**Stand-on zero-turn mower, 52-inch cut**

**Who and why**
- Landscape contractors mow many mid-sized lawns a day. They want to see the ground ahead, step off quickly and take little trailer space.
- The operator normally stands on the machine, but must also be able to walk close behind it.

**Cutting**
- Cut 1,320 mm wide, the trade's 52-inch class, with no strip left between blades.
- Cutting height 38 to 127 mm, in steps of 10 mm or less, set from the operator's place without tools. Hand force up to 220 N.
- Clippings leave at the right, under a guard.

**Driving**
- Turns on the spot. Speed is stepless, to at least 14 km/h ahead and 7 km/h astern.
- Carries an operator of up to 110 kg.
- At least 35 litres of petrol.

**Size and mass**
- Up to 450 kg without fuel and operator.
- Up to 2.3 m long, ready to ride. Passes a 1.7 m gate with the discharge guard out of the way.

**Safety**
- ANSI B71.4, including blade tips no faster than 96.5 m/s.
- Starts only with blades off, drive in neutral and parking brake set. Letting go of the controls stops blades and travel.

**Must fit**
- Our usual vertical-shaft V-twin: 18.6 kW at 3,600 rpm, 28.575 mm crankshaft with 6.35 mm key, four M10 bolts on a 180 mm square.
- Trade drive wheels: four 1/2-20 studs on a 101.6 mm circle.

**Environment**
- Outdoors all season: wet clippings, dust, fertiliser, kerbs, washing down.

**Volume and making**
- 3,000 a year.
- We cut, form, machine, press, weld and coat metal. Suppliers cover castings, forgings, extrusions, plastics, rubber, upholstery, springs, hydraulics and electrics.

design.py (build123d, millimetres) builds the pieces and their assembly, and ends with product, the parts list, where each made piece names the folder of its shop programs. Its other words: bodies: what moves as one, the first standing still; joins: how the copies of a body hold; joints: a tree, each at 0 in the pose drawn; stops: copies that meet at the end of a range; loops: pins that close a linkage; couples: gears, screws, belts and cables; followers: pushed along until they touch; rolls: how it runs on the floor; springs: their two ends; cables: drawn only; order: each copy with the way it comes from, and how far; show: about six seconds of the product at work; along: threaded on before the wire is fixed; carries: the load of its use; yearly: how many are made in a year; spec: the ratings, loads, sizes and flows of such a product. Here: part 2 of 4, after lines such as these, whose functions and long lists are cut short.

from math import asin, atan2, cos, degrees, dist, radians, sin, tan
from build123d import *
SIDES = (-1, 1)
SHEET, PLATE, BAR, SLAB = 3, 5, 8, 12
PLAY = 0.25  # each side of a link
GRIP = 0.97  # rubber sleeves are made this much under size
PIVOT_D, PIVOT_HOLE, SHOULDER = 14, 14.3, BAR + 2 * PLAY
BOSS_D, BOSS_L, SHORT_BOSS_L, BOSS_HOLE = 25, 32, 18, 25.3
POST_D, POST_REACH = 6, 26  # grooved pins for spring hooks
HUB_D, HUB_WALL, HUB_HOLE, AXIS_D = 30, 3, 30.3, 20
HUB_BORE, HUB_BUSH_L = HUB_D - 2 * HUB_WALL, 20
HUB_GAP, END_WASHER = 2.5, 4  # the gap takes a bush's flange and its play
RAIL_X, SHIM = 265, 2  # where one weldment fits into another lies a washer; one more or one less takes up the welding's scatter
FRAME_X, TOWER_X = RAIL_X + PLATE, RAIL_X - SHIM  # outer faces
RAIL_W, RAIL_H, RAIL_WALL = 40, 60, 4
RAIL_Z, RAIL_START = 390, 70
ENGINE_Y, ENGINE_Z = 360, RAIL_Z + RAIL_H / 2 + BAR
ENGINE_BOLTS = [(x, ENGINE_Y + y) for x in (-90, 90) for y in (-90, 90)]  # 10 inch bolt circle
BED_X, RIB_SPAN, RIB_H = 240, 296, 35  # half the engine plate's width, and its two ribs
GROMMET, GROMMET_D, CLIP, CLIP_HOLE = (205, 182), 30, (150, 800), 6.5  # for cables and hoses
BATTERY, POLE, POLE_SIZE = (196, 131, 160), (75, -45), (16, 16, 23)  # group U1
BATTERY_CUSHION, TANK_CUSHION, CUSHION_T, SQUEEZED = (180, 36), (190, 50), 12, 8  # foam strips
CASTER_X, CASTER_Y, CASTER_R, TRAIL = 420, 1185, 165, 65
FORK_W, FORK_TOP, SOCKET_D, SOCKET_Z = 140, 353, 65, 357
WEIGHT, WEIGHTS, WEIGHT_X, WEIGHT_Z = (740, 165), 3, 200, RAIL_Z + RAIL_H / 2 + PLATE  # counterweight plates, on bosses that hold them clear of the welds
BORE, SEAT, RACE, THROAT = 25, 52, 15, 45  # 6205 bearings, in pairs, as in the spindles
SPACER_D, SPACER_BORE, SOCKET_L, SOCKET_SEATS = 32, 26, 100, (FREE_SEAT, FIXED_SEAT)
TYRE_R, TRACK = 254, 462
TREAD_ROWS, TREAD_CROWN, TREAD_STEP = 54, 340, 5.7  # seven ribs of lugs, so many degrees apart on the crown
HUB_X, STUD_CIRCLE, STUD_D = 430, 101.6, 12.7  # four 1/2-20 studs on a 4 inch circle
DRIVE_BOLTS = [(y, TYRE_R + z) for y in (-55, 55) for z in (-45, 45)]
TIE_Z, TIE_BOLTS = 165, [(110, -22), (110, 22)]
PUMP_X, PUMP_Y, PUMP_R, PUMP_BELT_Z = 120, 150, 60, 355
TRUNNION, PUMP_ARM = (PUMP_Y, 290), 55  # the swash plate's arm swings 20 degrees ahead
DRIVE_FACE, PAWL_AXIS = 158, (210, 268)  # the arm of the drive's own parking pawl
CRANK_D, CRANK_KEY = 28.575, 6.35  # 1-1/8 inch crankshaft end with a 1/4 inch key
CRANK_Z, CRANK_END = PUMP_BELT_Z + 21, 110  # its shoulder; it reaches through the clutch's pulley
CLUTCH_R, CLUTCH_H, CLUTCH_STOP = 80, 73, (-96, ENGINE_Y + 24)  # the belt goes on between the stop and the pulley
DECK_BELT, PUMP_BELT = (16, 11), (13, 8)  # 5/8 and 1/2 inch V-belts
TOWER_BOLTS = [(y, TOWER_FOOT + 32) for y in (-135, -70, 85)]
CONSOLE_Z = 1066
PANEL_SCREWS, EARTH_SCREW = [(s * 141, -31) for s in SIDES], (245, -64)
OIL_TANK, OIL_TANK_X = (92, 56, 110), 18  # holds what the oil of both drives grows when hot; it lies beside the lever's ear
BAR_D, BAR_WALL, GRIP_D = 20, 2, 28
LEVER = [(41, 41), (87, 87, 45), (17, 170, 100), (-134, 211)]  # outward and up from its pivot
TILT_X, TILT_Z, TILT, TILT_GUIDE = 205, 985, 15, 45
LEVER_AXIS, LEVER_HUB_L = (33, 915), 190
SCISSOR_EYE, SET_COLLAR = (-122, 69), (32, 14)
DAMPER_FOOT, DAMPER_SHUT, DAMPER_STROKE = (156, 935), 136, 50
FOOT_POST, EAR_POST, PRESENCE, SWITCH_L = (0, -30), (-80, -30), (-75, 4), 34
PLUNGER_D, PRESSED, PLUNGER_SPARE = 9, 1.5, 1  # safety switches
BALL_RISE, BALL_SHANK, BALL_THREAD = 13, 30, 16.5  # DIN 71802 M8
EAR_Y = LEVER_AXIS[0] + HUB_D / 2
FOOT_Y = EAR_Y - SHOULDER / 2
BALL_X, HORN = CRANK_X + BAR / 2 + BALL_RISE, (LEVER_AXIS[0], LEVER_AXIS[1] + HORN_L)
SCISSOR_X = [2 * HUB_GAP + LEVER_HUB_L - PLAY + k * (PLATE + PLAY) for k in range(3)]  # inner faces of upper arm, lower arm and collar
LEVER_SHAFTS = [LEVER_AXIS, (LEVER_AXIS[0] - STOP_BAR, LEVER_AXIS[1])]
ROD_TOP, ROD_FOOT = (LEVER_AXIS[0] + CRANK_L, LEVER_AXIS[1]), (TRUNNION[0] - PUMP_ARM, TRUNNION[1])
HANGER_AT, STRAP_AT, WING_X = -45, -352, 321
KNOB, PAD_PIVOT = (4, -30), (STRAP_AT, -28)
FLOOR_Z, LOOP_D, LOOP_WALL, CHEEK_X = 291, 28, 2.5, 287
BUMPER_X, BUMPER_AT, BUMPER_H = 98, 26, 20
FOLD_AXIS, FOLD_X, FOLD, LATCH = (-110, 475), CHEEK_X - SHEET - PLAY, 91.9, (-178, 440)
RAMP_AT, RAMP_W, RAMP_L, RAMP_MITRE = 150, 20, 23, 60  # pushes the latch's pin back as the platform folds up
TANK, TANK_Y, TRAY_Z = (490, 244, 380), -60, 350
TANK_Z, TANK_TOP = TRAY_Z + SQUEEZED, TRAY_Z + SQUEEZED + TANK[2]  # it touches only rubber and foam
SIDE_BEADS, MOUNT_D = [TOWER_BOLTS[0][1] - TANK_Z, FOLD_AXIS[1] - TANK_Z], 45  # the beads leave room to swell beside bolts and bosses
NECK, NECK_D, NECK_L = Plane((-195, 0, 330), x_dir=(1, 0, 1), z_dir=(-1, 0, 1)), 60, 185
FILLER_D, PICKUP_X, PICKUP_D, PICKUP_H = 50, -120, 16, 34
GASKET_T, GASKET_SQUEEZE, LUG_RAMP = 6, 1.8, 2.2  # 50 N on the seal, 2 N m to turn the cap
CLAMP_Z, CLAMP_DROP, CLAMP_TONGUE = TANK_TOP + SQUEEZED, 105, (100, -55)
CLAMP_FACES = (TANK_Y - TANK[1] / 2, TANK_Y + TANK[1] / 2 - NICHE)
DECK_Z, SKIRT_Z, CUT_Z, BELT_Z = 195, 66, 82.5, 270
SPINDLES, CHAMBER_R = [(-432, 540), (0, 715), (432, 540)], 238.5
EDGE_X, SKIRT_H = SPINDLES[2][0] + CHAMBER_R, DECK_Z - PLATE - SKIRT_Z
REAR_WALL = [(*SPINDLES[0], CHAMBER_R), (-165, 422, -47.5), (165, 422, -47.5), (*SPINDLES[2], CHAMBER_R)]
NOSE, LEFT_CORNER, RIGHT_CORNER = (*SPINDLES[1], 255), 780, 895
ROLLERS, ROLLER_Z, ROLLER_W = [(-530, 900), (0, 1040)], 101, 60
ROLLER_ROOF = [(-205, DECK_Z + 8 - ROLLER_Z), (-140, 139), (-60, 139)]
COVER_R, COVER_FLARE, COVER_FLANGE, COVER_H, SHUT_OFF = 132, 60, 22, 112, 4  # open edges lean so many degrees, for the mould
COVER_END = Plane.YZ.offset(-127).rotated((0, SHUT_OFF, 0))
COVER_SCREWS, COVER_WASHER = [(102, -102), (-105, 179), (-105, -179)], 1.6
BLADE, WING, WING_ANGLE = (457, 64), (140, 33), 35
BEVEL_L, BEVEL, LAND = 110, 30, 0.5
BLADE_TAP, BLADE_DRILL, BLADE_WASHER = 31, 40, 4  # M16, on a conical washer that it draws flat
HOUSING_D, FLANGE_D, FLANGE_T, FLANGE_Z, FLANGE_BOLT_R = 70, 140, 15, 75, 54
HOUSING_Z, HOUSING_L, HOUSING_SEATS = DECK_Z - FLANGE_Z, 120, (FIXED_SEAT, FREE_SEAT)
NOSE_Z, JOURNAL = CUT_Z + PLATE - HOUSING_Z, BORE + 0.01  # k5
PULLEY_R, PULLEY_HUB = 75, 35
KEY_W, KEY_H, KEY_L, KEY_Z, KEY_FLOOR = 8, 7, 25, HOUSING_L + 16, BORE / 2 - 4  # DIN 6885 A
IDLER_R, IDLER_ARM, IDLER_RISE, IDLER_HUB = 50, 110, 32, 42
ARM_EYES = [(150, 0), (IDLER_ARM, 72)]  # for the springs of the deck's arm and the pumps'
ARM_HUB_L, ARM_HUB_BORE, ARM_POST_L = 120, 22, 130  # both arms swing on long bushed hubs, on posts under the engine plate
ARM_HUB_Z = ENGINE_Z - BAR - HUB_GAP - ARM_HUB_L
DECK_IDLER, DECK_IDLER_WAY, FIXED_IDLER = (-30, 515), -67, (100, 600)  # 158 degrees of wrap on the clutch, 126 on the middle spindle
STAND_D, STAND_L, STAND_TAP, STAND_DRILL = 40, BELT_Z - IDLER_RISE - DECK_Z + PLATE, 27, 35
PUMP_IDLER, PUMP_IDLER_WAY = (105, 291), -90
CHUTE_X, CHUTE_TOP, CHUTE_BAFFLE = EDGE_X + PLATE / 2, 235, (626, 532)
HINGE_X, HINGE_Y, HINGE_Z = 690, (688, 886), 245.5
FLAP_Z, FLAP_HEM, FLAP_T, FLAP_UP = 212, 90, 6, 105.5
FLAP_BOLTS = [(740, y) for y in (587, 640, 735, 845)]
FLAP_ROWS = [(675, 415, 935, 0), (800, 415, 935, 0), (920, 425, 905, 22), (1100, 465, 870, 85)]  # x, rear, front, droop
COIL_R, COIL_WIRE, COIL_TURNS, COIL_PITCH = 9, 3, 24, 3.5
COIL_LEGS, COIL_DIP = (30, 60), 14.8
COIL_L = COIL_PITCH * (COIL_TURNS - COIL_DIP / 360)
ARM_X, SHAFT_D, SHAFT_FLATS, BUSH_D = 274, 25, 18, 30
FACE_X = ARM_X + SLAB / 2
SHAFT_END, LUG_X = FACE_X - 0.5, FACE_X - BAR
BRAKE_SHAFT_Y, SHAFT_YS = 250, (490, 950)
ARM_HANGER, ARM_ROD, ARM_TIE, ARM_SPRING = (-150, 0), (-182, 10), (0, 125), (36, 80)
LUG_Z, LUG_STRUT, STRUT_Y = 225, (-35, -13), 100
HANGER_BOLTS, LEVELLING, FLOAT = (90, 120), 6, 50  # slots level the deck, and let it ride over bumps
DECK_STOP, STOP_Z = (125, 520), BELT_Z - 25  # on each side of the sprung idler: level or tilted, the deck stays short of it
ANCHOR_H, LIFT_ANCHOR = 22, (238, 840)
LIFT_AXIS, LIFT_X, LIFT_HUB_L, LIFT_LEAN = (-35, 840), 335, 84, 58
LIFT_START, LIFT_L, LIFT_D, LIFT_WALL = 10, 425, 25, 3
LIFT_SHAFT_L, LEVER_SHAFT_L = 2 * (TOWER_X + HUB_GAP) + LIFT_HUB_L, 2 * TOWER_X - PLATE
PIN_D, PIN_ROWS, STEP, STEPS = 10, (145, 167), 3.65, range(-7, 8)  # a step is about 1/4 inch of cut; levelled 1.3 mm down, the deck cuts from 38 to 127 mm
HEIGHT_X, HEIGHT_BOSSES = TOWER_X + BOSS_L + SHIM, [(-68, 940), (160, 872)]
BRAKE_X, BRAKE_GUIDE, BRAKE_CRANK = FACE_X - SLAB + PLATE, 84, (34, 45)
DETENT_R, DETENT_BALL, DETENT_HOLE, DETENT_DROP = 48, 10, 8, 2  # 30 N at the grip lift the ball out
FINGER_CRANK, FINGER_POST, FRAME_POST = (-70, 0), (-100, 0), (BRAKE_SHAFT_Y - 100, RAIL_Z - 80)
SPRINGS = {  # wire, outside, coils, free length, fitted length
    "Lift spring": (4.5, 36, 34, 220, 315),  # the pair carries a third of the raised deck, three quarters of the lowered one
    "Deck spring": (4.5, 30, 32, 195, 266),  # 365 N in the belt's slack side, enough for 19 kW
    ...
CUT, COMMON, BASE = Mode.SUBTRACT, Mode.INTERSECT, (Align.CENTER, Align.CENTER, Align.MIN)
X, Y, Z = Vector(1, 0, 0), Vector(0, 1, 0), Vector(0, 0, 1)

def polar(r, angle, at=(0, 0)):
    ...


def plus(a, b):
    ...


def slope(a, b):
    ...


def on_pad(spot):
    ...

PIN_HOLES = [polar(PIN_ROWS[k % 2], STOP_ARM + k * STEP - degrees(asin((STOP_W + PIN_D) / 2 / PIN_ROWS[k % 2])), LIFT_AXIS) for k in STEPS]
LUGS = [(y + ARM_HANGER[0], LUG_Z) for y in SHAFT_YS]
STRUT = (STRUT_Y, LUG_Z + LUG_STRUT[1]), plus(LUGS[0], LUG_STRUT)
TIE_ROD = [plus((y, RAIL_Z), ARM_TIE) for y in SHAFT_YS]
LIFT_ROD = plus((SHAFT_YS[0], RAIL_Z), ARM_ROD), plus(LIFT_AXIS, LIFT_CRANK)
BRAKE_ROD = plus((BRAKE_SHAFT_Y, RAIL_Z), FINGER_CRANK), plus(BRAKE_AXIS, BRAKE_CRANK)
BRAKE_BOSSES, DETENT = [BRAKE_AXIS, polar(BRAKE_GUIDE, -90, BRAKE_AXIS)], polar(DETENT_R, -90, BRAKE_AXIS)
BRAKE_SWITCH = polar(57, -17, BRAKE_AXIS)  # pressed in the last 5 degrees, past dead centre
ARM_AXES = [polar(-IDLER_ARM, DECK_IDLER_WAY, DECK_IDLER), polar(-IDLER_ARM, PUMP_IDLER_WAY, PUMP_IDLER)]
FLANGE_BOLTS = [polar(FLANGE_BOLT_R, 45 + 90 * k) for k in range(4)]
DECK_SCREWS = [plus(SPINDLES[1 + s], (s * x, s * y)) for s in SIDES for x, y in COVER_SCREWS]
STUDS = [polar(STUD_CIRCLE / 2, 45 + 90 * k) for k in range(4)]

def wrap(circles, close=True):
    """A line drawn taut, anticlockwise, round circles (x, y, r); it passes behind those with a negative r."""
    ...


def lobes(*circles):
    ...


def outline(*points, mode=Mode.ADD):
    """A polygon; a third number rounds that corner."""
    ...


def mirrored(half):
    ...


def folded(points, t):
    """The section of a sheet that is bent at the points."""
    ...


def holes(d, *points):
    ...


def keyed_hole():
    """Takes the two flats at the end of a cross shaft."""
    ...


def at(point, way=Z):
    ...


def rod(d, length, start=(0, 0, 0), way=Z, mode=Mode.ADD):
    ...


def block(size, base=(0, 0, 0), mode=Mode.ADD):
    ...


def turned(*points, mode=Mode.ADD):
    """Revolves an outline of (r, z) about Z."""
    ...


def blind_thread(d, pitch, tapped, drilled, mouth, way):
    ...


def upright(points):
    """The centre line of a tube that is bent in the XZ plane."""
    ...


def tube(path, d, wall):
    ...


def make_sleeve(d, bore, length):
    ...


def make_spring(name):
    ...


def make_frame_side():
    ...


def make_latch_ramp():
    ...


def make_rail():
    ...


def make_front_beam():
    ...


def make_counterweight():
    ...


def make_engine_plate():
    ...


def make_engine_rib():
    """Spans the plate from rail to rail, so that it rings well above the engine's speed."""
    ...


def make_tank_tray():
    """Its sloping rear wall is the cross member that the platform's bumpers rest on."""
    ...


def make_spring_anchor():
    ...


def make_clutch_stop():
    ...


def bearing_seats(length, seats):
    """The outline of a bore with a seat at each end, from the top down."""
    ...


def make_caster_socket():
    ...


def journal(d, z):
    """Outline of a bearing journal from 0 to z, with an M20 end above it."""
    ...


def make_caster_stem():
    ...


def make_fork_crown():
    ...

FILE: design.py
def make_brake_finger(side):  # its rear edge pushes the drive's brake arm
    with BuildPart() as p:
        with BuildSketch(Plane.XZ):
            folded([(0, 30), (0, -81), (side * -103, -81)], BAR)
        extrude(amount=120, both=True)
        with BuildSketch(Plane.YZ):
            outline((-27, -90), (13, -90), (13, -45, 20), (24, -20, 20), (24, 24, 22), (-113, 21, 15), (-113, -21, 15), (-27, -24, 12))
            keyed_hole()
            holes(POST_D, FINGER_POST) if side > 0 else holes(BOSS_HOLE, FINGER_CRANK)
        extrude(amount=120, both=True, mode=COMMON)
    return p.part


def make_finger_spacer():
    with BuildPart() as p:
        with BuildSketch():
            Circle(19)
            keyed_hole()
        extrude(amount=-PLATE)
    return p.part


# Deck


def make_deck_top():
    with BuildPart() as p:
        with BuildSketch():
            lobes((-EDGE_X, LEFT_CORNER, 0), *REAR_WALL, (EDGE_X, RIGHT_CORNER, 0), NOSE)
            offset(amount=PLATE / 2)
            with Locations(*SPINDLES):
                holes(HOUSING_D + 8, (0, 0))
                holes(11, *FLANGE_BOLTS)
            holes(STAND_D + 0.3, FIXED_IDLER)
            holes(5, *DECK_SCREWS)
            holes(9, CHUTE_BAFFLE)
        extrude(amount=-PLATE)
    return p.part


def make_skirt(line):
    with BuildPart() as p:
        with BuildSketch():
            trace(line, PLATE)
        extrude(amount=SKIRT_H)
    return p.part


def rear_line():
    return wrap([(-EDGE_X, LEFT_CORNER + 2, 0), *REAR_WALL, (EDGE_X, SPINDLES[2][1] + 20, 0)], False)


def front_line():
    return wrap([(EDGE_X + 2, RIGHT_CORNER, 0), NOSE, (3.5 - EDGE_X, LEFT_CORNER + 1, 0)], False)


def baffle_line():
    return Edge.make_circle(CHAMBER_R, start_angle=-50, end_angle=50)


def make_chute_baffle():  # turns the clippings out of the chute
    with BuildPart() as p:
        with BuildSketch(Plane.YZ):
            folded([(-15, -PLATE / 2), (28, -PLATE / 2), (28, -75)], PLATE)
        extrude(amount=38, both=True)
        rod(9, PLATE, way=-Z, mode=CUT)
    return p.part


def make_chute_plate():
    with BuildPart() as p:
        with BuildSketch(Plane.YZ):
            outline((440, 100, 10), (465, SKIRT_Z, 10), (560, SKIRT_Z), (560, 175, 20), (880, 175, 20), (880, SKIRT_Z), (905, SKIRT_Z, 5),
                    (905, CHUTE_TOP, 5), (530, CHUTE_TOP, 20))
        extrude(amount=PLATE)
    return p.part


def make_deck_lug():
    foot = DECK_Z - LUG_Z
    with BuildPart() as p:
        with BuildSketch(Plane.YZ):
            outline((-52, foot, 14), (85, foot), (85, foot + 10, 5), (0, 19, 20), (-52, 0, 14))
            holes(10, (0, 0), LUG_STRUT)
        extrude(amount=SLAB / 2, both=True)
    return p.part


def make_hinge_ear():
    inner, low, ledge = CHUTE_X - HINGE_X, DECK_Z - HINGE_Z, CHUTE_TOP - HINGE_Z
    with BuildPart() as p:
        with BuildSketch(Plane.XZ):
            outline((-65, low), (inner, low), (inner, ledge), (12, ledge, 8), (12, 13, 10), (-25, 13, 15))
            holes(10.5, (0, 0))
        extrude(amount=PLATE / 2, both=True)
    return p.part


def make_roller_cheek():
    deck = DECK_Z - ROLLER_Z
    with BuildPart() as p:
        with BuildSketch(Plane.YZ):
            outline(ROLLER_ROOF[0], (ROLLER_ROOF[0][0], deck), (-60, deck, 3), (-60, 50, 20), (-10, -25, 18), (28, -5, 18), ROLLER_ROOF[2],
                    (*ROLLER_ROOF[1], SHEET))
            holes(12.5, (0, 0))
        extrude(amount=PLATE / 2, both=True)
    return p.part


def make_roller_roof():
    with BuildPart() as p:
        with BuildSketch(Plane.YZ):
            folded([(y, z + SHEET / 2 + 0.2) for y, z in ROLLER_ROOF], SHEET)
        extrude(amount=ROLLER_W / 2 + PLATE, both=True)
    return p.part


def housing_outline(stock=0):
    """The casting's outside, with draft both ways from the top of its flange."""
    r, rim = HOUSING_D / 2, FLANGE_D / 2 + stock
    return [(r - 1.5, -stock), (r + 1, FLANGE_Z - stock, 1.5 * stock), (rim - stock / 4, FLANGE_Z - stock), (rim, FLANGE_Z + FLANGE_T),
            (r, FLANGE_Z + FLANGE_T, 4), (r - 1, HOUSING_L + stock)]


def make_spindle_housing():
    with BuildPart() as p:
        turned(*housing_outline(), *bearing_seats(HOUSING_L, HOUSING_SEATS))
        with Locations(*FLANGE_BOLTS):
            rod(10, HOUSING_L, mode=CUT)
    return p.part


SPINDLE = [(0, NOSE_Z), (22, NOSE_Z), (22, NOSE_Z + 10), (16, NOSE_Z + 16), (16, 0), *journal(JOURNAL, HOUSING_L + PULLEY_HUB - 3)]


def make_spindle_shaft():
    with BuildPart() as p:
        turned(*SPINDLE)
        blind_thread(16, 2, BLADE_TAP, BLADE_DRILL, (0, 0, NOSE_Z), Z)
        add(make_key(), mode=CUT)
    return p.part


def make_blade():
    """Turns clockwise seen from above: bevels lead, wings trail. A wing is a corner bent up on a slant, so that no notch weakens the bar."""
    tip, edge = BLADE[0] / 2, BLADE[1] / 2
    fold = Plane((tip, edge - WING[1]), x_dir=WING[::-1], z_dir=(WING[0], -WING[1]))
    with BuildLine() as section:
        Line((-tip, 0), (0, 0))
        bend = JernArc((0, 0), (1, 0), 3 * PLATE, WING_ANGLE)
        PolarLine(bend @ 1, BLADE[1], WING_ANGLE)
    underside = Shell.extrude(fold.offset(edge) * section.wire(), fold.z_dir * -BLADE[0]) & Pos(tip / 2, 0) * Box(tip, BLADE[1], BLADE[1])
    with BuildPart() as p:
        thicken(underside.faces(), PLATE, normal_override=Z)
        with BuildSketch(Plane.YZ.offset(tip)):
            outline((-edge, LAND), polar(12, BEVEL, (-edge, LAND)), (-edge, 2 * PLATE))
        extrude(amount=-BEVEL_L, mode=CUT)
        add(p.part.rotate(Axis.Z, 180))
        rod(16.3, PLATE, mode=CUT)
    return p.part


def make_arm_hub():
    with BuildPart() as p:
        add(make_sleeve(HUB_D, ARM_HUB_BORE, ARM_HUB_L))
        for z, way in ((0, Z), (ARM_HUB_L, -Z)):
            rod(HUB_BORE, HUB_BUSH_L + 1, (0, 0, z), way, CUT)
    return p.part

def make_idler_arm():
    with BuildPart() as p:
        with BuildSketch():
            lobes((0, 0, 23), (IDLER_ARM, 0, 17), (*ARM_EYES[1], 13))
            holes(HUB_HOLE, (0, 0))
            holes(10.5, (IDLER_ARM, 0))
            holes(9, ARM_EYES[1])
        extrude(amount=BAR / 2, both=True)
    return p.part


def make_deck_idler_arm():
    with BuildPart() as p:
        with BuildSketch():
            lobes((0, 0, 24), (IDLER_ARM, 0, 29), (*ARM_EYES[0], 15), (IDLER_ARM, 0, 29))
            holes(HUB_HOLE, (0, 0))
            holes(STAND_D + 0.3, (IDLER_ARM, 0))
            holes(11.5, ARM_EYES[0])
        extrude(amount=SLAB / 2, both=True)
    return p.part


def make_idler_stand():
    with BuildPart() as p:
        rod(STAND_D, STAND_L, way=-Z)
        blind_thread(10, 1.5, STAND_TAP, STAND_DRILL, (0, 0, 0), -Z)
    return p.part

def cover_plan(grow):
    lobes((0, 0, COVER_R + grow), (-220, 0, COVER_R + COVER_FLARE + grow))


def make_cover_form(wall):
    with BuildPart() as p:
        with BuildSketch():
            cover_plan(-wall)
        extrude(amount=COVER_H - wall, taper=8)
        fillet(p.edges().group_by(Axis.Z)[-1], 25 - wall)
    return p.part


def make_belt_cover():
    with BuildPart() as p:
        with BuildSketch():
            cover_plan(COVER_FLANGE)
            holes(11, *COVER_SCREWS)  # room to grow round the collars
        extrude(amount=SHEET)
        add(make_cover_form(0))
        fillet(p.edges(Select.NEW), SHEET / 2)
        add(make_cover_form(SHEET), mode=CUT)
        split(bisect_by=COVER_END)
    return p.part


def make_hood(wall):
    """The solid under the deflector's outer face, or with a wall under its inner one."""
    with BuildPart() as p:
        rows = []
        for x, rear, front, droop in FLAP_ROWS:
            with BuildSketch(Plane.YZ.offset(x)) as row:
                top = FLAP_Z - droop - wall
                outline((rear + 1.4 * wall, FLAP_HEM), (front - 1.1 * wall, FLAP_HEM),
                        (front - 45 - 0.7 * wall, top, 24 - wall), (rear + 118 + 0.4 * wall, top, 50 - wall))
            rows.append(row.sketch)
        loft(rows[:2])
        loft(rows[1:])
    return p.part


def make_hood_trim():
    with BuildPart() as p:
        with BuildSketch(Plane.XY.offset(FLAP_HEM)):
            outline((680, 425), (960, 442, 200), (1095, 505, 35), (1032, 585, 80), (1036, 700, 200), (1072, 850, 60), (900, 945), (680, 945))
        extrude(amount=FLAP_Z, taper=SHUT_OFF)
    return p.part


def make_deflector():
    with BuildPart() as p:
        add(make_hood(0))
        add(make_hood(FLAP_T), mode=CUT)
        add(make_hood_trim(), mode=COMMON)
        for spot in FLAP_BOLTS:
            rod(9, FLAP_T, (*spot, FLAP_Z), -Z, CUT)
    return p.part


def make_deflector_plate():
    """Its inner edge stops on the chute plate."""
    stop, knee = CHUTE_X + PLATE, (532, FLAP_Z + PLATE / 2)
    tab = Plane((739, *knee), x_dir=X, z_dir=(0, -1, 1))
    with BuildPart() as p:
        with BuildSketch(Plane.XY.offset(FLAP_Z)):
            outline((stop, 690), (706, 680, 5), (706, 545), (772, 545), (821, 593, 5), (815, 819, 5), (760, 884, 5), (stop, 884))
            holes(9, *FLAP_BOLTS)
            for middle, end in (((783, 632), (783, 580)), ((781, 775), (779, 835)), ((795, 700), (784, 702))):
                SlotCenterPoint(middle, end, PLATE, mode=CUT)
        extrude(amount=PLATE)
        with BuildSketch(Plane.YZ.offset(739)):
            folded([(550, knee[1]), knee, polar(-50, 45, knee)], PLATE)
        extrude(amount=33, both=True)
        with BuildSketch(tab):
            outline(*mirrored([(33, -45), (33, -105, 28)]))
        extrude(amount=PLATE / 2, both=True)
    return p.part


def make_deflector_hinge():
    """The horns of its ears meet the chute plate when the deflector is folded up."""
    low, (rear, front) = FLAP_Z + PLATE - HINGE_Z, HINGE_Y
    with BuildPart() as p:
        with BuildSketch(Plane.YZ):
            folded([(rear + 2.5, 30), (rear + 2.5, low + SHEET / 2), (front - 2.5, low + SHEET / 2), (front - 2.5, 30)], SHEET)
        extrude(amount=80, both=True)
        with BuildSketch(Plane.XZ):
            outline((-6, low), (68, low), (68, low + 14, 4), (-4, 24, 3), (-11, 0, 10), (-6, low + 9))
            holes(PIVOT_HOLE, (0, 0))
        extrude(amount=-front, mode=COMMON)
        for x, y in FLAP_BOLTS[2:]:
            rod(9, SHEET, (x - HINGE_X, y, low), mode=CUT)
    return p.part


def make_deflector_spring():
    with BuildPart() as p:
        rod(2 * COIL_R + COIL_WIRE + 0.1, COIL_L + COIL_WIRE + 0.1, (0, 0, -COIL_WIRE / 2 - 0.05))
        Cylinder(COIL_R - COIL_WIRE / 2 - 0.05, 3 * COIL_L, mode=CUT)
        rod(COIL_WIRE, COIL_LEGS[0], (0, -COIL_R, 0), -X)
        rod(COIL_WIRE, COIL_LEGS[1], (*polar(COIL_R, -90 - COIL_DIP), COIL_L), polar(1, -COIL_DIP))
    return p.part


# Bought parts and units

HEX = {5: (8, 3.5, 0, 0), 6: (10, 4, 5.2, 7), 8: (13, 5.3, 6.8, 9.2), 10: (16, 6.4, 8.4, 11.4), 11.11: (16, 7, 0, 0), 12: (18, 7.5, 10.8, 14.4),
       STUD_D: (19, 0, 14, 0), 16: (24, 10, 14.8, 19.6), 20: (30, 12.5, 18, 24)}  # across flats, head, nut, lock nut


def hexagon(flats, height, z=0):
    with BuildSketch(Plane.XY.offset(z)) as section:
        RegularPolygon(flats / 2, 6, major_radius=False)
    extrude(section.sketch, height)


def make_bolt(d, length):
    with BuildPart() as p:
        hexagon(*HEX[d][:2])
        rod(d, length, way=-Z)
    return p.part


def make_nut(d, lock=True):
    flats, _, height, overall = HEX[d]
    with BuildPart() as p:
        hexagon(flats, height)
        if lock:
            rod(0.9 * flats, overall)
        rod(d, 2 * height, mode=CUT)
    return p.part


def make_weld_nut(d, flats, height):
    with BuildPart() as p:
        hexagon(flats, height)
        rod(d, height, mode=CUT)
    return p.part


def make_flange_nut():
    with BuildPart() as p:
        hexagon(13, 8)
        rod(17, 1.5)
        rod(8, 8, mode=CUT)
    return p.part


def make_pin(d, length, way=Z):
    with BuildPart() as p:
        rod(d, length, way=way)
        chamfer(p.edges().filter_by(GeomType.CIRCLE), 0.6)
    return p.part


def make_set_collar():
    d, width = SET_COLLAR
    with BuildPart() as p:
        add(make_sleeve(d, AXIS_D + 0.05, width))
        rod(6, d, (0, 0, width / 2), X, CUT)
    return p.part


def make_pad_screw():
    with BuildPart() as p:
        turned((0, -13), (2.4, -13), (2.4, 0), (4.75, 0), (4.75, 3.5, 2), (0, 3.5))
    return p.part


def make_spring_post():
    """Grooved pin; its origin is the neck that takes the spring's hook."""
    r = POST_D / 2
    with BuildPart() as p:
        turned((0, -POST_REACH), (r, -POST_REACH), (r, -2), (2, -2), (2, 2), (r, 2), (r, 4), (0, 4))
    return p.part


def make_key():
    with BuildPart() as p:
        with BuildSketch(Plane.YZ.offset(KEY_FLOOR)):
            with Locations((0, KEY_Z)):
                SlotOverall(KEY_L, KEY_W, rotation=90)
        extrude(amount=KEY_H)
    return p.part


def make_ring(seat, race):
    r, middle = race / 2, RACE / 2
    with BuildPart() as p:
        turned((r, 0), (seat / 2, 0, 1), (seat / 2, RACE, 1), (r, RACE), (r, middle + 3), (r + 3, middle), (r, middle - 3))
    return p.part


def make_bush(bore, d, length, flange=2, play=0.3):
    """Pressed in, and trapped by its flange."""
    with BuildPart() as p:
        rod(d + 6, flange)
        rod(d + 0.06, length, way=-Z)
        Cylinder((bore + play) / 2, 2 * (length + flange), mode=CUT)
    return p.part


def make_cover_washer():
    """Its collar takes the screw's force off the plastic."""
    with BuildPart() as p:
        turned((2.65, -SHEET), (4, -SHEET), (4, 0), (9, 0), (9, COVER_WASHER), (2.65, COVER_WASHER))
    return p.part


def make_grommet():
    r = GROMMET_D / 2
    with BuildPart() as p:
        turned((r - 4, -BAR - 3), (r, -BAR - 3), (r + 1.5, -BAR), (r, -BAR), (r, 0), (r + 3, 0), (r + 3, 2), (r - 4, 2))
    return p.part


def make_tank_mount():
    r = MOUNT_D / 2
    with BuildPart() as p:
        turned((12, -PLATE - 3), (r, -PLATE - 3), (r + 1.5, -PLATE), (r, -PLATE), (r, 0), (30, 0), (30, SQUEEZED), (22, SQUEEZED),
               (12, SQUEEZED - 10))
    return p.part


def make_terminal_boot():
    with BuildPart() as p:
        block((22, 22, 26))
        fillet(p.edges().filter_by_position(Axis.Z, 1, 26), 3)
        block((GRIP * POLE_SIZE[0], GRIP * POLE_SIZE[1], POLE_SIZE[2]), mode=CUT)
        rod(8, 26, mode=CUT)
    return p.part


def make_cable_clip():
    with BuildPart() as p:
        turned((0, -10), (2, -10), (3.8, -PLATE), (3.1, -PLATE), (3.1, 0), (8, 0), (8, 6), (0, 6))
        rod(32, 10, (0, -5, 19), Y)
        rod(26, 20, (0, -10, 19.5), Y, CUT)
    return p.part


def make_tube_plug():
    r = LOOP_D / 2
    with BuildPart() as p:
        turned((0, -12), (r - LOOP_WALL + 0.3, -12), (r - LOOP_WALL + 0.3, 0), (r, 0), (r, 3, 2), (0, 3))
    return p.part


def make_dust_cap():
    r = GRIP * SOCKET_D / 2
    with BuildPart() as p:
        turned((0, 28), (20, 28), (22, 0), (r, 0), (r, -10), (r + 3, -10), (r + 3, 32, 20), (0, 32))
    return p.part


def make_cap(d, bore, height, depth, edge):
    with BuildPart() as p:
        turned((0, depth), (bore / 2, depth), (bore / 2, 0), (d / 2, 0), (d / 2, height, edge), (0, height))
    return p.part


def make_tyre():
    with BuildPart() as lug:
        with BuildSketch(Plane.YZ.offset(TREAD_CROWN)):
            outline((-7, -15), (-11, -9), (-11, 2), (-7, 6), (-7, 15), (7, 15), (11, 9), (11, -2), (7, -6), (7, -15))
        extrude(amount=-12)
    with BuildPart() as p:
        wall = [(TYRE_R - 6, 17), (TYRE_R - 10, 50), (TYRE_R - 17, 83), (TYRE_R - 28, 118), (185, 128, 100), (140, 100), (127, 100)]
        turned(*wall, *[(r, -z, *edge) for r, z, *edge in wall[::-1]])
        add([Rot(0, 0, 360 / TREAD_ROWS * (k + rib % 2 / 2)) * Pos(TYRE_R - TREAD_CROWN, 0) * Rot(0, TREAD_STEP * rib, 0) * lug.part
             for rib in range(-3, 4) for k in range(TREAD_ROWS)])
    return p.part


def make_rim():
    disc = HUB_X - TRACK
    with BuildPart() as p:
        turned((31, disc), (124, disc), (124, -103), (138, -103), (138, -100), (127, -100), (127, 100), (138, 100), (138, 103), (124, 103),
               (124, disc + PLATE), (31, disc + PLATE))
        with Locations(*STUDS):
            Cylinder(STUD_D / 2 + 0.3, 100, mode=CUT)
    return p.part


def make_caster_tyre():
    with BuildPart() as p:
        turned((76, -50), (120, -68, 60), (CASTER_R, -55, 30), (CASTER_R, 55, 30), (120, 68, 60), (76, 50))
    return p.part


def make_caster_rim():
    half = [(76, 50), (87, 54.5), (86, 57), (73, 52), (68, 3), (25, 3), (25, FORK_W / 2 - 1), (10.05, FORK_W / 2 - 1)]
    with BuildPart() as p:
        turned(*half, *[(r, -z) for r, z in half[::-1]])
    return p.part


def make_roller():
    half = ROLLER_W / 2 - 0.5
    with BuildPart() as p:
        turned((8.75, -half), (50, -half, 15), (50, half, 15), (8.75, half))
    return p.part


def make_drive(side):
    with BuildPart() as p:
        with BuildSketch(Plane.YZ.offset(60)):
            outline((-85, 170, 70), (230, 190, 25), (230, 325, 20), (-85, 338, 70))
        extrude(amount=DRIVE_FACE - 60)
        with Locations(*[(0, y, 0) for y in range(0, 201, 25)]):
            block((20, 4, 110), (55, 0, 200))  # cooling fins
        rod(70, HUB_X - 30 - DRIVE_FACE, (DRIVE_FACE, 0, TYRE_R), X)
        block((15, 140, 130), (RAIL_X - 7.5, 0, TYRE_R - 65))
        for spot in DRIVE_BOLTS:
            rod(10, 15, (RAIL_X, *spot), -X, CUT)
        block((50, 84, 30), (TIE_BOLTS[0][0], 0, TIE_Z))
        for spot in TIE_BOLTS:
            rod(10, 20, (*spot, TIE_Z), mode=CUT)
        rod(25.1, 60, (HUB_X - 30, 0, TYRE_R), -X, CUT)
        rod(15.1, 50, (PUMP_X, PUMP_Y, 290), mode=CUT)
        for spot in (TRUNNION, PAWL_AXIS):
            rod(15.1, 25, (DRIVE_FACE, *spot), -X, CUT)
        if side < 0:
            mirror(about=Plane.YZ, mode=Mode.REPLACE)
    return p.part


def make_axle():
    with BuildPart() as p:
        turned((0, -89), (12.5, -89), (12.5, -29), (30, -29), (30, -12), (65, -12), (65, 0), (0, 0))
        with Locations(*STUDS):
            rod(STUD_D, 25)
    return p.part


def vee(r, section):
    """A V-belt's section with its back at r."""
    half, depth = section[0] / 2, section[1]
    return [(r, -half), (r - depth, depth * 0.35 - half), (r - depth, half - depth * 0.35), (r, half)]


def sheave(r, section, z=0):
    rim = section[0] / 2 + 2
    turned(*[(a, z + b) for a, b in [(0, -3), (r - 20, -3), (r, -rim), *vee(r, (section[0], section[1] + 3)), (r, rim), (r - 20, 3), (0, 3)]])


def keyed_bore(d, key, length, z):
    rod(d + 0.03, length, (0, 0, z), mode=CUT)
    block((key, key + 0.04, length), (d / 2 - 0.4, 0, z), CUT)


def make_belt(circles, section):
    path = wrap(circles)
    with BuildPart() as p:
        with BuildSketch(Plane(path @ 0, x_dir=(path % 0).cross(Z), z_dir=path % 0)):
            outline(*vee(0, section))
        sweep(path=path)
    return p.part


def make_pump_pulley():
    with BuildPart() as p:
        sheave(PUMP_R, PUMP_BELT)
        rod(15, 100, (0, 0, -60))
        rod(50, 22, (0, 0, 22))
        with Locations((0, 0, 33)), PolarLocations(50, 8):
            Box(54, 30, 2, rotation=(35, 0, 0))  # fan
    return p.part


def make_engine_pulley():
    hub = CRANK_Z - BELT_Z - CLUTCH_H
    with BuildPart() as p:
        sheave(PUMP_R, PUMP_BELT)
        rod(48, hub, (0, 0, CRANK_Z - PUMP_BELT_Z - hub))
        keyed_bore(CRANK_D, CRANK_KEY, hub, CRANK_Z - PUMP_BELT_Z - hub)
    return p.part


def make_spindle_pulley():
    with BuildPart() as p:
        sheave(PULLEY_R, DECK_BELT, BELT_Z - HOUSING_Z - HOUSING_L)
        turned((0, 0), (16.7, 0), (16.7, 2), (23, 2), (23, PULLEY_HUB), (0, PULLEY_HUB))
        keyed_bore(BORE, KEY_W, PULLEY_HUB, 0)
    return p.part


def make_idler():
    with BuildPart() as p:
        turned((11.05, -6), (45, -6), (47, -18), (57, -18), (IDLER_R, -16), (IDLER_R, 16), (57, 18), (47, 18), (45, 6), (11.05, 6))
    return p.part


def make_clutch_rotor():
    with BuildPart() as p:
        sheave(CLUTCH_R, DECK_BELT)
        turned((0, -10), (24, -10), (24, 14), (76, 14), (76, 40), (24, 40), (24, 65), (30, 65), (30, CLUTCH_H), (0, CLUTCH_H))
        keyed_bore(CRANK_D, CRANK_KEY, CRANK_END, -5)
        Cylinder(6, 100, mode=CUT)
    return p.part


def make_clutch_field():
    stop = plus(CLUTCH_STOP, (0, -ENGINE_Y))
    with BuildPart() as p:
        with BuildSketch(Plane.XY.offset(56)):
            lobes((0, 0, 60), (*stop, 20))
        extrude(amount=4)
        rod(124, 24, (0, 0, 40.5))
        rod(48.1, CLUTCH_H, mode=CUT)
        block((BAR + 6, 23, CLUTCH_H), stop, CUT)
    return p.part


def make_crankshaft():
    shoulder = CRANK_Z - ENGINE_Z
    with BuildPart() as p:
        rod(35, 100, (0, 0, shoulder))
        rod(CRANK_D, CRANK_END, (0, 0, shoulder), -Z)
        block((5, CRANK_KEY, CRANK_END - 10), (CRANK_D / 2, 0, shoulder - CRANK_END + 5))
        rod(11.11, 35, (0, 0, shoulder - CRANK_END), mode=CUT)
    return p.part


def make_engine():
    with BuildPart() as p:
        with BuildSketch():
            RectangleRounded(280, 280, 60)
        extrude(amount=190)
        with PolarLocations(0, 2, 45, 180):
            block((170, 105, 120), (200, 0, 55))  # cylinder and valve cover
            with Locations(*[(x, 0, 0) for x in range(165, 250, 20)]):
                block((5, 135, 145), (0, 0, 42))
        rod(75, 130, (170, -70, 60))  # starter
        rod(45, 80, (170, -122, 80))  # solenoid
        rod(76, 80, (-135, -40, 60), -X)  # oil filter
        rod(66, 40, way=-Z)  # main bearing
        Cylinder(35.1 / 2, 120, mode=CUT)
        for x, y in ENGINE_BOLTS:
            rod(10, 28, (x, y - ENGINE_Y, 0), mode=CUT)
    return p.part


def make_engine_shroud():
    with BuildPart() as p:
        with BuildSketch(Plane.XY.offset(190)):
            lobes((0, 0, 155), (145, 145, 75), (-145, 145, 75))
        extrude(amount=100)
        fillet(p.edges().group_by(Axis.Z)[-1], 35)
        rod(210, 20, (0, 0, 290))
        with Locations((0, 0, 310)), PolarLocations(70, 18):
            Box(55, 8, 10, mode=CUT)  # fan screen
        rod(125, 300, (-150, 175, 285), X)  # air cleaner
        rod(50, 72, (97, 175, 285))
        add(Pos(97, 175, 351) * make_cap(98, 48, 32, 4, 20))  # rain cap
    return p.part


def make_muffler():
    with BuildPart() as p:
        rod(110, 340, (-170, 315, 75), X)
        fillet(p.edges().filter_by(GeomType.CIRCLE), 15)
        rod(32, 95, (0, 315, 75), Y)
        rod(29, 95, (0, 315, 75), Y, CUT)
        for s in SIDES:
            rod(32, 130, (s * 30, 140, 75), Y)
    return p.part


def make_battery():
    with BuildPart() as p:
        block(BATTERY)
        fillet(p.edges(), 4)
        for s in SIDES:
            block((100, 30, 8), (0, s * 35.3, BATTERY[2]))  # cell covers
            block(POLE_SIZE, (s * POLE[0], POLE[1], BATTERY[2]))
    return p.part


def make_pump_arm():
    with BuildPart() as p:
        with BuildSketch():
            lobes((0, 0, 16), (-PUMP_ARM, 0, 11))
            holes(8, (-PUMP_ARM, 0))
        extrude(amount=-BAR)
        rod(15, 50, way=-Z)
    return p.part


def make_ball_stud():
    with BuildPart() as p:
        Sphere(6.5)
        rod(7, 10, way=-Z)
        hexagon(11, 3, -BALL_RISE)
        rod(8, BALL_THREAD, (0, 0, -BALL_RISE), -Z)
    return p.part


def ball_cup(shank):
    Sphere(10)
    rod(13, shank, way=X)
    Sphere(6.55, mode=CUT)
    rod(11, 12, way=-Z, mode=CUT)


def make_ball_socket():
    with BuildPart() as p:
        ball_cup(BALL_SHANK)
        rod(8, 14, (BALL_SHANK, 0, 0), -X, CUT)
    return p.part


def make_damper_half(d, length, bore=0):
    with BuildPart() as p:
        ball_cup(18)
        rod(d, length, (18, 0, 0), X)
        if bore:
            rod(bore, length, (26, 0, 0), X, CUT)
    return p.part


def make_lever_grip():
    path = upright(LEVER).trim(0.21, 1)
    with BuildPart() as p:
        tube(path, GRIP_D, (GRIP_D - GRIP * BAR_D) / 2)
        add(at(path @ 1, path % 1) * make_cap(GRIP_D, BAR_D, 11, 1, 10))
    return p.part


def make_lift_grip():
    with BuildPart() as p:
        turned((GRIP * LIFT_D / 2, -130), (16.5, -130), (15.5, -75), (17, -40), (16.5, 3, 5), (9.5, 3), (9.5, 0), (GRIP * LIFT_D / 2, 0))
    return p.part


def make_brake_grip():
    with BuildPart() as p:
        block((22, 32, 115), (0, 0, -105))
        fillet(p.edges().filter_by_position(Axis.Z, -60, 20), 10)
        block((GRIP * BAR, GRIP * 22, 105), (0, 0, -105), CUT)
    return p.part


def make_knob():
    with BuildPart() as p:
        turned((0, -20), (5, -20), (5, 0), (22, 0), (22, 5), (12, 7), (12, 20), (26, 20, 3), (26, 44, 5), (0, 44))
        with Locations((0, 0, 32)), PolarLocations(30, 8):
            Cylinder(6.5, 26, mode=CUT)
    return p.part


def make_bumper():
    with BuildPart() as p:
        turned((0, -18), (4, -18), (4, 0), (20, 0), (20, BUMPER_H, 3), (0, BUMPER_H))
    return p.part


def make_latch_body():
    with BuildPart() as p:
        hexagon(19, 28)
        rod(16, 18, way=-Z)
        Cylinder(5.05, 60, mode=CUT)
    return p.part


def make_latch_pin():
    with BuildPart() as p:
        rod(10, 57, (0, 0, -29))
        fillet(p.edges().sort_by(Axis.Z)[0], 2)
    return p.part


def make_latch_knob():
    with BuildPart() as p:
        turned((0, 28), (9, 28), (14, 38, 5), (14, 52, 9), (0, 52))
    return p.part

def make_fuel_cap():
    r, floor = NECK_D / 2, GASKET_T - GASKET_SQUEEZE
    with BuildPart() as p:
        turned((0, floor), (r + 5, floor), (r + 5, -14), (r + 0.8, -14), (r + 0.8, -22), (44, -22), (44, 14, 8), (0, 14))
        block((20, NECK_D + 8, 10), (0, 0, -23), CUT)
        for s in SIDES:  # stops at both ends of the quarter turn
            block((6, 4, 6), (s * 32.6, s * 11.1, -14))
            block((4, 6, 6), (s * 11.1, s * 32.6, -14))
        with PolarLocations(47, 10):
            Cylinder(6, 50, mode=CUT)
    return p.part


def make_fuel_pickup():
    r = PICKUP_D / 2 + 0.7  # the tank's hole squeezes the grommet by 15 %
    with BuildPart() as p:
        turned((0, -365), (4, -365), (4, -12), (r - 1, -12), (r + 1, -6), (r, -6), (r, 0), (13, 0), (13, 4), (7, 4), (7, PICKUP_H), (0, PICKUP_H))
        rod(8.1, 8, (0, 0, PICKUP_H), -Z, CUT)
        rod(8, 25, (0, 0, 17), Y)
        rod(5, 25, (0, 0, 17), Y, CUT)
        rod(5.5, 390, (0, 0, 21), -Z, CUT)
    return p.part


def make_oil_tank():
    with BuildPart() as p:
        block(OIL_TANK, (OIL_TANK_X, 0, -OIL_TANK[2]))
        fillet(p.edges(), 8)
        rod(32, 20)
    return p.part

def make_panel_unit(hole, bezel, socket=None):
    """A switch or meter that snaps into the console; bezel is width, length, corner and height."""
    w, l = hole
    with BuildPart() as p:
        with BuildSketch():
            RectangleRounded(*bezel[:3])
        extrude(amount=bezel[3])
        with BuildSketch(Plane.XZ):
            outline(*mirrored([(w / 2 - 0.2, 0), (w / 2 - 0.2, -SHEET), (w / 2 + 0.5, -SHEET), (w / 2 - 1, -12), (w / 2 - 1, -35)]))
        extrude(amount=l / 2 - 0.2, both=True)
        if socket:
            block(socket, (0, 0, bezel[3] - socket[2]), CUT)
    return p.part


def make_handle(stem, size, edge, square=False):
    """A knob on a stem of diameter, depth and height."""
    with BuildPart() as p:
        block(size, (0, 0, stem[2]))
        fillet(p.edges(), edge)
        with BuildSketch(Plane.XY.offset(-stem[1])):
            Rectangle(stem[0], stem[0]) if square else Circle(stem[0] / 2)
        extrude(amount=stem[1] + stem[2] + edge)
    return p.part


def make_safety_switch(reach):
    """Its origin is the pressed plunger's tip; the lock nut that sets it seats at that reach."""
    with BuildPart() as p:
        rod(12, reach, (0, 0, 2))
        hexagon(17, SWITCH_L - reach, reach)
        rod(PLUNGER_D + 0.1, 18, mode=CUT)
    return p.part


def make_switch_plunger():
    with BuildPart() as p:
        rod(PLUNGER_D, 16)
        fillet(p.edges().sort_by(Axis.Z)[0], PLUNGER_D / 2 - 0.2)
    return p.part


def make_detent_body():
    """Its origin is on the lever's face; its lock nut seats on the tower."""
    reach = SWITCH_REACH["Brake switch"]
    with BuildPart() as p:
        rod(16, 26, (0, 0, 0.5))
        hexagon(24, 8, reach)
        rod(DETENT_BALL + 0.1, 12, mode=CUT)
    return p.part


def make_detent_ball():
    with BuildPart() as p:
        Sphere(DETENT_BALL / 2)
    return p.part


# Places


def side(s, x, spot, way=1):
    """On side s, with z pointing outward (inward if way is -1) and x forward."""
    return Plane((s * x, *spot), x_dir=Y, z_dir=X * s * way).location


def link(s, a, b, face=FACE_X):
    return Pos(s * (face + SHOULDER / 2), *a) * Rot(slope(a, b), 0, 0)


def tilted(s, y, spot=(0, 0)):
    return Vector(s * (TILT_X + spot[0]), y, TILT_Z + spot[1])


def lever(s, y):
    return Pos(tilted(s, y)) * Rot(0, 0, 90 - 90 * s)


def rod_end(s, end, other):
    return Plane((s * BALL_X, *end), x_dir=(0, *polar(1, slope(end, other))), z_dir=X * s).location


def hooked(name, a, b, flat):
    """A tension spring midway between two anchors, with its hooks in the plane that holds flat."""
    way = (Vector(b) - Vector(a)).normalized()
    return Plane((Vector(a) + Vector(b) - way * SPRINGS[name][4]) / 2, x_dir=flat - way * flat.dot(way), z_dir=way)


LIFT = Pos(LIFT_X, *LIFT_AXIS) * Rot(LIFT_LEAN - 90, 0, 0)
HEIGHT_PIN = PIN_HOLES[STEPS.index(0)]
IDLERS = [at((*DECK_IDLER, BELT_Z + IDLER_RISE), -Z), at((*PUMP_IDLER, PUMP_BELT_Z + IDLER_RISE), -Z), at((*FIXED_IDLER, BELT_Z - IDLER_RISE))]
IDLER_ARMS = [Pos(*axis, idler.position.Z + up) * Rot(0, 0, way) * Rot(180, 0, 0)
              for axis, idler, up, way in zip(ARM_AXES, IDLERS, (STAND_L - SLAB / 2, BAR / 2), (DECK_IDLER_WAY, PUMP_IDLER_WAY))]
DECK_EYE, PUMP_EYE = [(arm * Pos(eye)).position for arm, eye in zip(IDLER_ARMS, ARM_EYES)]
ANCHORS = [*[Pos(*spot, RAIL_Z + RAIL_H / 2) for spot in mirrored([LIFT_ANCHOR])],
           Pos(RAIL_X - RAIL_W / 2, DECK_EYE.Y, RAIL_Z - RAIL_H / 2) * Rot(180, 0, 0),
           Pos(PUMP_EYE.X - SPRINGS["Pump spring"][4] + 6, PUMP_EYE.Y, ENGINE_Z - BAR) * Rot(0, 180, 0)]
EYES = [(anchor * Pos(beyond, 0, ANCHOR_H + up)).position
        for anchor, (beyond, up) in zip(ANCHORS, [(0, 0), (0, 0), (9, 10.5), (8.5, 8.5)])]  # the idlers' springs hook over the top
HOUSINGS = [Pos(*spot, HOUSING_Z) for spot in SPINDLES]
HOUSING_BOLTS = [at((*plus(spot, hole), DECK_Z - PLATE), -Z) for spot in SPINDLES for hole in FLANGE_BOLTS]
SOCKETS = [Pos(s * CASTER_X, CASTER_Y, SOCKET_Z) for s in SIDES]
BEARINGS = [p * Pos(0, 0, z) for places, length in ((HOUSINGS, HOUSING_L), (SOCKETS, SOCKET_L)) for p in places for z in (0, length - RACE)]
CASTERS = [side(s, CASTER_X, (CASTER_Y - TRAIL, CASTER_R)) for s in SIDES]
WHEELS = [Plane((s * TRACK, 0, TYRE_R), x_dir=-Z, z_dir=X * s).location for s in SIDES]
ROLLER_AXES = [at((*spot, ROLLER_Z), X) for spot in ROLLERS]
ROD_ENDS = [rod_end(s, *ends) for ends in ((ROD_TOP, ROD_FOOT), (ROD_FOOT, ROD_TOP)) for s in SIDES]
DAMPER_ENDS = [rod_end(s, *ends) for ends in ((DAMPER_FOOT, HORN), (HORN, DAMPER_FOOT)) for s in SIDES]
SCISSORS = [Pos(s * (x + PLATE / 2), *LEVER_AXIS) * Rot(0, flip, 0) for s in SIDES for x, flip in zip(SCISSOR_X, (0, 180))]
SCISSOR_EYES = [(arm * Pos(0, *SCISSOR_EYE)).position for arm in SCISSORS]
SET_COLLARS = [side(s, SCISSOR_X[2], LEVER_AXIS) * Rot(0, 0, -90 * s) for s in SIDES]
FOOT_POSTS = [tilted(s, FOOT_Y + BAR / 2 - POST_REACH, FOOT_POST) for s in SIDES]
EAR_POSTS = [tilted(s, EAR_Y + BAR - POST_REACH, EAR_POST) for s in SIDES]
BRAKE_POSTS = [Vector(BRAKE_X + POST_REACH, *plus((BRAKE_SHAFT_Y, RAIL_Z), FINGER_POST)), Vector(RAIL_X + POST_REACH, *FRAME_POST)]
POSTS = [at(p, -Y) for p in FOOT_POSTS + EAR_POSTS] + [at(p, X) for p in BRAKE_POSTS]
HUBS = [*[side(s, HUB_GAP, LEVER_AXIS) for s in SIDES], side(1, TOWER_X + HUB_GAP, LIFT_AXIS), *[Pos(*spot, ARM_HUB_Z) for spot in ARM_AXES]]
HUB_ENDS = [hub * end for hub, length in zip(HUBS, (LEVER_HUB_L, LEVER_HUB_L, LIFT_HUB_L, ARM_HUB_L, ARM_HUB_L))
            for end in (Rot(180, 0, 0), Pos(0, 0, length))]
BOSSES = [
    *[side(s, LUG_X, STRUT[0], -1) for s in SIDES],  # 1-2 struts
    *[side(s, FOLD_X - SHIM, FOLD_AXIS, -1) for s in SIDES],  # 3-4 platform
    *[side(-1, BRAKE_X - PLAY, spot, -1) for spot in BRAKE_BOSSES],  # 5-6 brake lever
    *[side(1, TOWER_X, spot) for spot in HEIGHT_BOSSES],  # 7-8 height plate
    *[Pos(s * WEIGHT_X, CASTER_Y, WEIGHT_Z - BOSS_L) for s in SIDES],  # 9-10 counterweight
]
SHIMS = [
    *[side(s, TOWER_X, spot) for spot in (*TOWER_BOLTS, on_pad(KNOB)) for s in SIDES],  # 1-6 tower, 7-8 pad
    *[side(s, FOLD_X - SHIM, FOLD_AXIS) for s in SIDES],  # 9-10 platform
    *[side(1, HEIGHT_X - SHIM, spot) for spot in HEIGHT_BOSSES],  # 11-12 height plate
]
SHORT_BOSSES = [*[side(s, WING_X - SHEET, on_pad(PAD_PIVOT), -1) for s in SIDES], *[side(-1, BRAKE_X, spot) for spot in BRAKE_ROD]]
HANGERS = [(s, (lug[0], RAIL_Z), lug) for lug in LUGS for s in SIDES]
LEVELLING_BOLTS = [side(s, FACE_X + PLAY + BAR, (y, z - down)) for s, (y, z), _ in HANGERS for down in HANGER_BOLTS]
PIVOTS = [
    *[side(s, FACE_X, top) for s, top, _ in HANGERS],  # 1-4 hangers on the arms
    *[side(s, LUG_X, spot) for spot in (*LUGS, *STRUT) for s in SIDES],  # 5-8 hangers on the deck, 9-12 struts
    *[side(1, FACE_X, spot) for spot in (*TIE_ROD, *LIFT_ROD)],  # 13-14 tie rod, 15-16 lift rod
    *[side(-1, BRAKE_X + SHORT_BOSS_L, spot) for spot in BRAKE_ROD],  # 17-18 brake rod
    *[side(-1, BRAKE_X - PLAY, spot) for spot in BRAKE_BOSSES],  # 19-20 brake lever and its stop
    *[side(s, FOLD_X, FOLD_AXIS) for s in SIDES],  # 21-22 platform
    *[side(s, WING_X, on_pad(PAD_PIVOT)) for s in SIDES],  # 23-24 pad
    *[at(tilted(s, EAR_Y, (x, 0)), -Y) for x in (0, -TILT_GUIDE) for s in SIDES],  # 25-26 drive levers, 27-28 their stops
]
PUMP_WHEELS = [(0, ENGINE_Y, PUMP_R), *mirrored([(PUMP_X, PUMP_Y, PUMP_R)]), (*PUMP_IDLER, -IDLER_R)]
DECK_WHEELS = [(0, ENGINE_Y, CLUTCH_R), (*SPINDLES[2], PULLEY_R), (*FIXED_IDLER, -IDLER_R), (*SPINDLES[1], PULLEY_R), (*SPINDLES[0], PULLEY_R),
               (*DECK_IDLER, -IDLER_R)]
SHAFT_ENDS = [(s, (y, RAIL_Z)) for y in (*SHAFT_YS, BRAKE_SHAFT_Y) for s in SIDES]
END_BOLTS = [*[side(s, FACE_X, spot) for s, spot in SHAFT_ENDS[:4]], *[side(s, BRAKE_X + BAR, spot) for s, spot in SHAFT_ENDS[4:]],
             side(1, LIFT_SHAFT_L - TOWER_X, LIFT_AXIS), *[at((*spot, ARM_HUB_Z - HUB_GAP), -Z) for spot in ARM_AXES]]
CONSOLE_SCREWS = [*[Pos(*spot, CONSOLE_Z + SHEET) for spot in PANEL_SCREWS], Pos(*EARTH_SCREW, CONSOLE_Z)]
LEVER_SHAFT_BOLTS = [side(-1, TOWER_X, spot) for spot in LEVER_SHAFTS]
TANK_CUSHIONS = [Plane((0, y, z), x_dir=X, z_dir=way).location for y, z, way in (
    (-90, CLAMP_Z, Z), *[(y + s * SQUEEZED, CLAMP_Z - 76, Y * s) for s, y in zip(SIDES, CLAMP_FACES)], (-115, TRAY_Z, -Z))]
RAMP = Plane((FRAME_X - RAMP_W / 2, *polar(dist(FOLD_AXIS, LATCH), RAMP_AT, FOLD_AXIS)), x_dir=-X, z_dir=(0, *polar(1, RAMP_AT + 90)))
COIL = Plane((HINGE_X, HINGE_Y[1] - 6, HINGE_Z), x_dir=X, z_dir=-Y)
ENGINE, FILLER = Pos(0, ENGINE_Y, ENGINE_Z), Pos(0, 0, TANK_Z) * NECK.offset(NECK_L).location
SWITCHES = [side(-1, BRAKE_X, BRAKE_SWITCH, -1), *[at(tilted(s, FOOT_Y + BAR / 2, PRESENCE), Y) for s in SIDES]]
SWITCH_REACH = {"Brake switch": BRAKE_X - TOWER_X + PLATE, "Lever switch": PLAY + SLAB}
NAMES = {-1: "left", 1: "right"}
HOOKS = {  # each spring's two bodies, its two anchors and the plane of its hooks
    "Lift spring": [("rear shaft", "frame", (s * ARM_X, *plus((SHAFT_YS[0], RAIL_Z), ARM_SPRING)), eye, X) for s, eye in zip(SIDES, EYES)],
    "Deck spring": [("idler arm 1", "frame", DECK_EYE, EYES[2], Z)],
    "Pump spring": [("idler arm 2", "frame", PUMP_EYE, EYES[3], Z)],
    "Neutral spring": [(f"scissor {k + 1}", f"scissor {k + 2}", *SCISSOR_EYES[k:k + 2], X) for k in (0, 2)],
    "Return spring": [*[(f"{NAMES[s]} lever", f"{NAMES[s]} drive", a, b, Z) for s, a, b in zip(SIDES, FOOT_POSTS, EAR_POSTS)],
                      ("brake shaft", "frame", *BRAKE_POSTS, Y)],
}


def copies(part, places):
    return [place * part for place in places]


def springs(name):
    return copies(make_spring(name), [hooked(name, *hook[2:]).location for hook in HOOKS[name]])


if __name__ == "__main__":
    assembly = Compound(children=[
        *copies(make_frame_side(), [Pos(s * (RAIL_X + PLATE / 2), 0) for s in SIDES]),  # Frame side
        RAMP.location * make_latch_ramp(),  # Latch ramp
        *copies(make_rail(), [Pos(s * (RAIL_X - RAIL_W / 2), 0, RAIL_Z) for s in SIDES]),  # Rail
        Pos(0, CASTER_Y, RAIL_Z) * make_front_beam(),  # Front beam
        *copies(make_counterweight(), [Pos(0, CASTER_Y, WEIGHT_Z + k * SLAB) for k in range(WEIGHTS)]),  # Counterweight
        *copies(make_bolt(10, 50), [Pos(s * WEIGHT_X, CASTER_Y, WEIGHT_Z + WEIGHTS * SLAB) for s in SIDES]),  # Counterweight bolt, thread lock
        Pos(0, 0, ENGINE_Z) * make_engine_plate(),  # Engine plate
        *copies(make_engine_rib(), [Pos(0, ENGINE_Y + s * RIB_SPAN / 2, ENGINE_Z) for s in SIDES]),  # Engine rib
        Pos() * make_tank_tray(),  # Tank tray
        Pos(*CLUTCH_STOP, ENGINE_Z - BAR) * make_clutch_stop(),  # Clutch stop
        *copies(make_clutch_stop(), [Pos(*spot, ENGINE_Z - BAR) * Rot(0, 0, 90) for spot in mirrored([DECK_STOP])]),  # Deck stop
        *copies(make_spring_anchor(), ANCHORS),  # Spring anchor
        *copies(make_sleeve(BOSS_D, 10, BOSS_L), BOSSES),  # Boss
        *copies(make_sleeve(BOSS_D, 10, SHORT_BOSS_L), SHORT_BOSSES),  # Short boss
        *copies(make_sleeve(20, 10.5, SHIM), SHIMS),  # Shim washer

        *copies(make_caster_socket(), SOCKETS),  # Caster socket
        *copies(make_caster_stem(), SOCKETS),  # Caster stem
        *copies(make_fork_crown(), [Pos(s * CASTER_X, CASTER_Y, FORK_TOP) for s in SIDES]),  # Fork crown
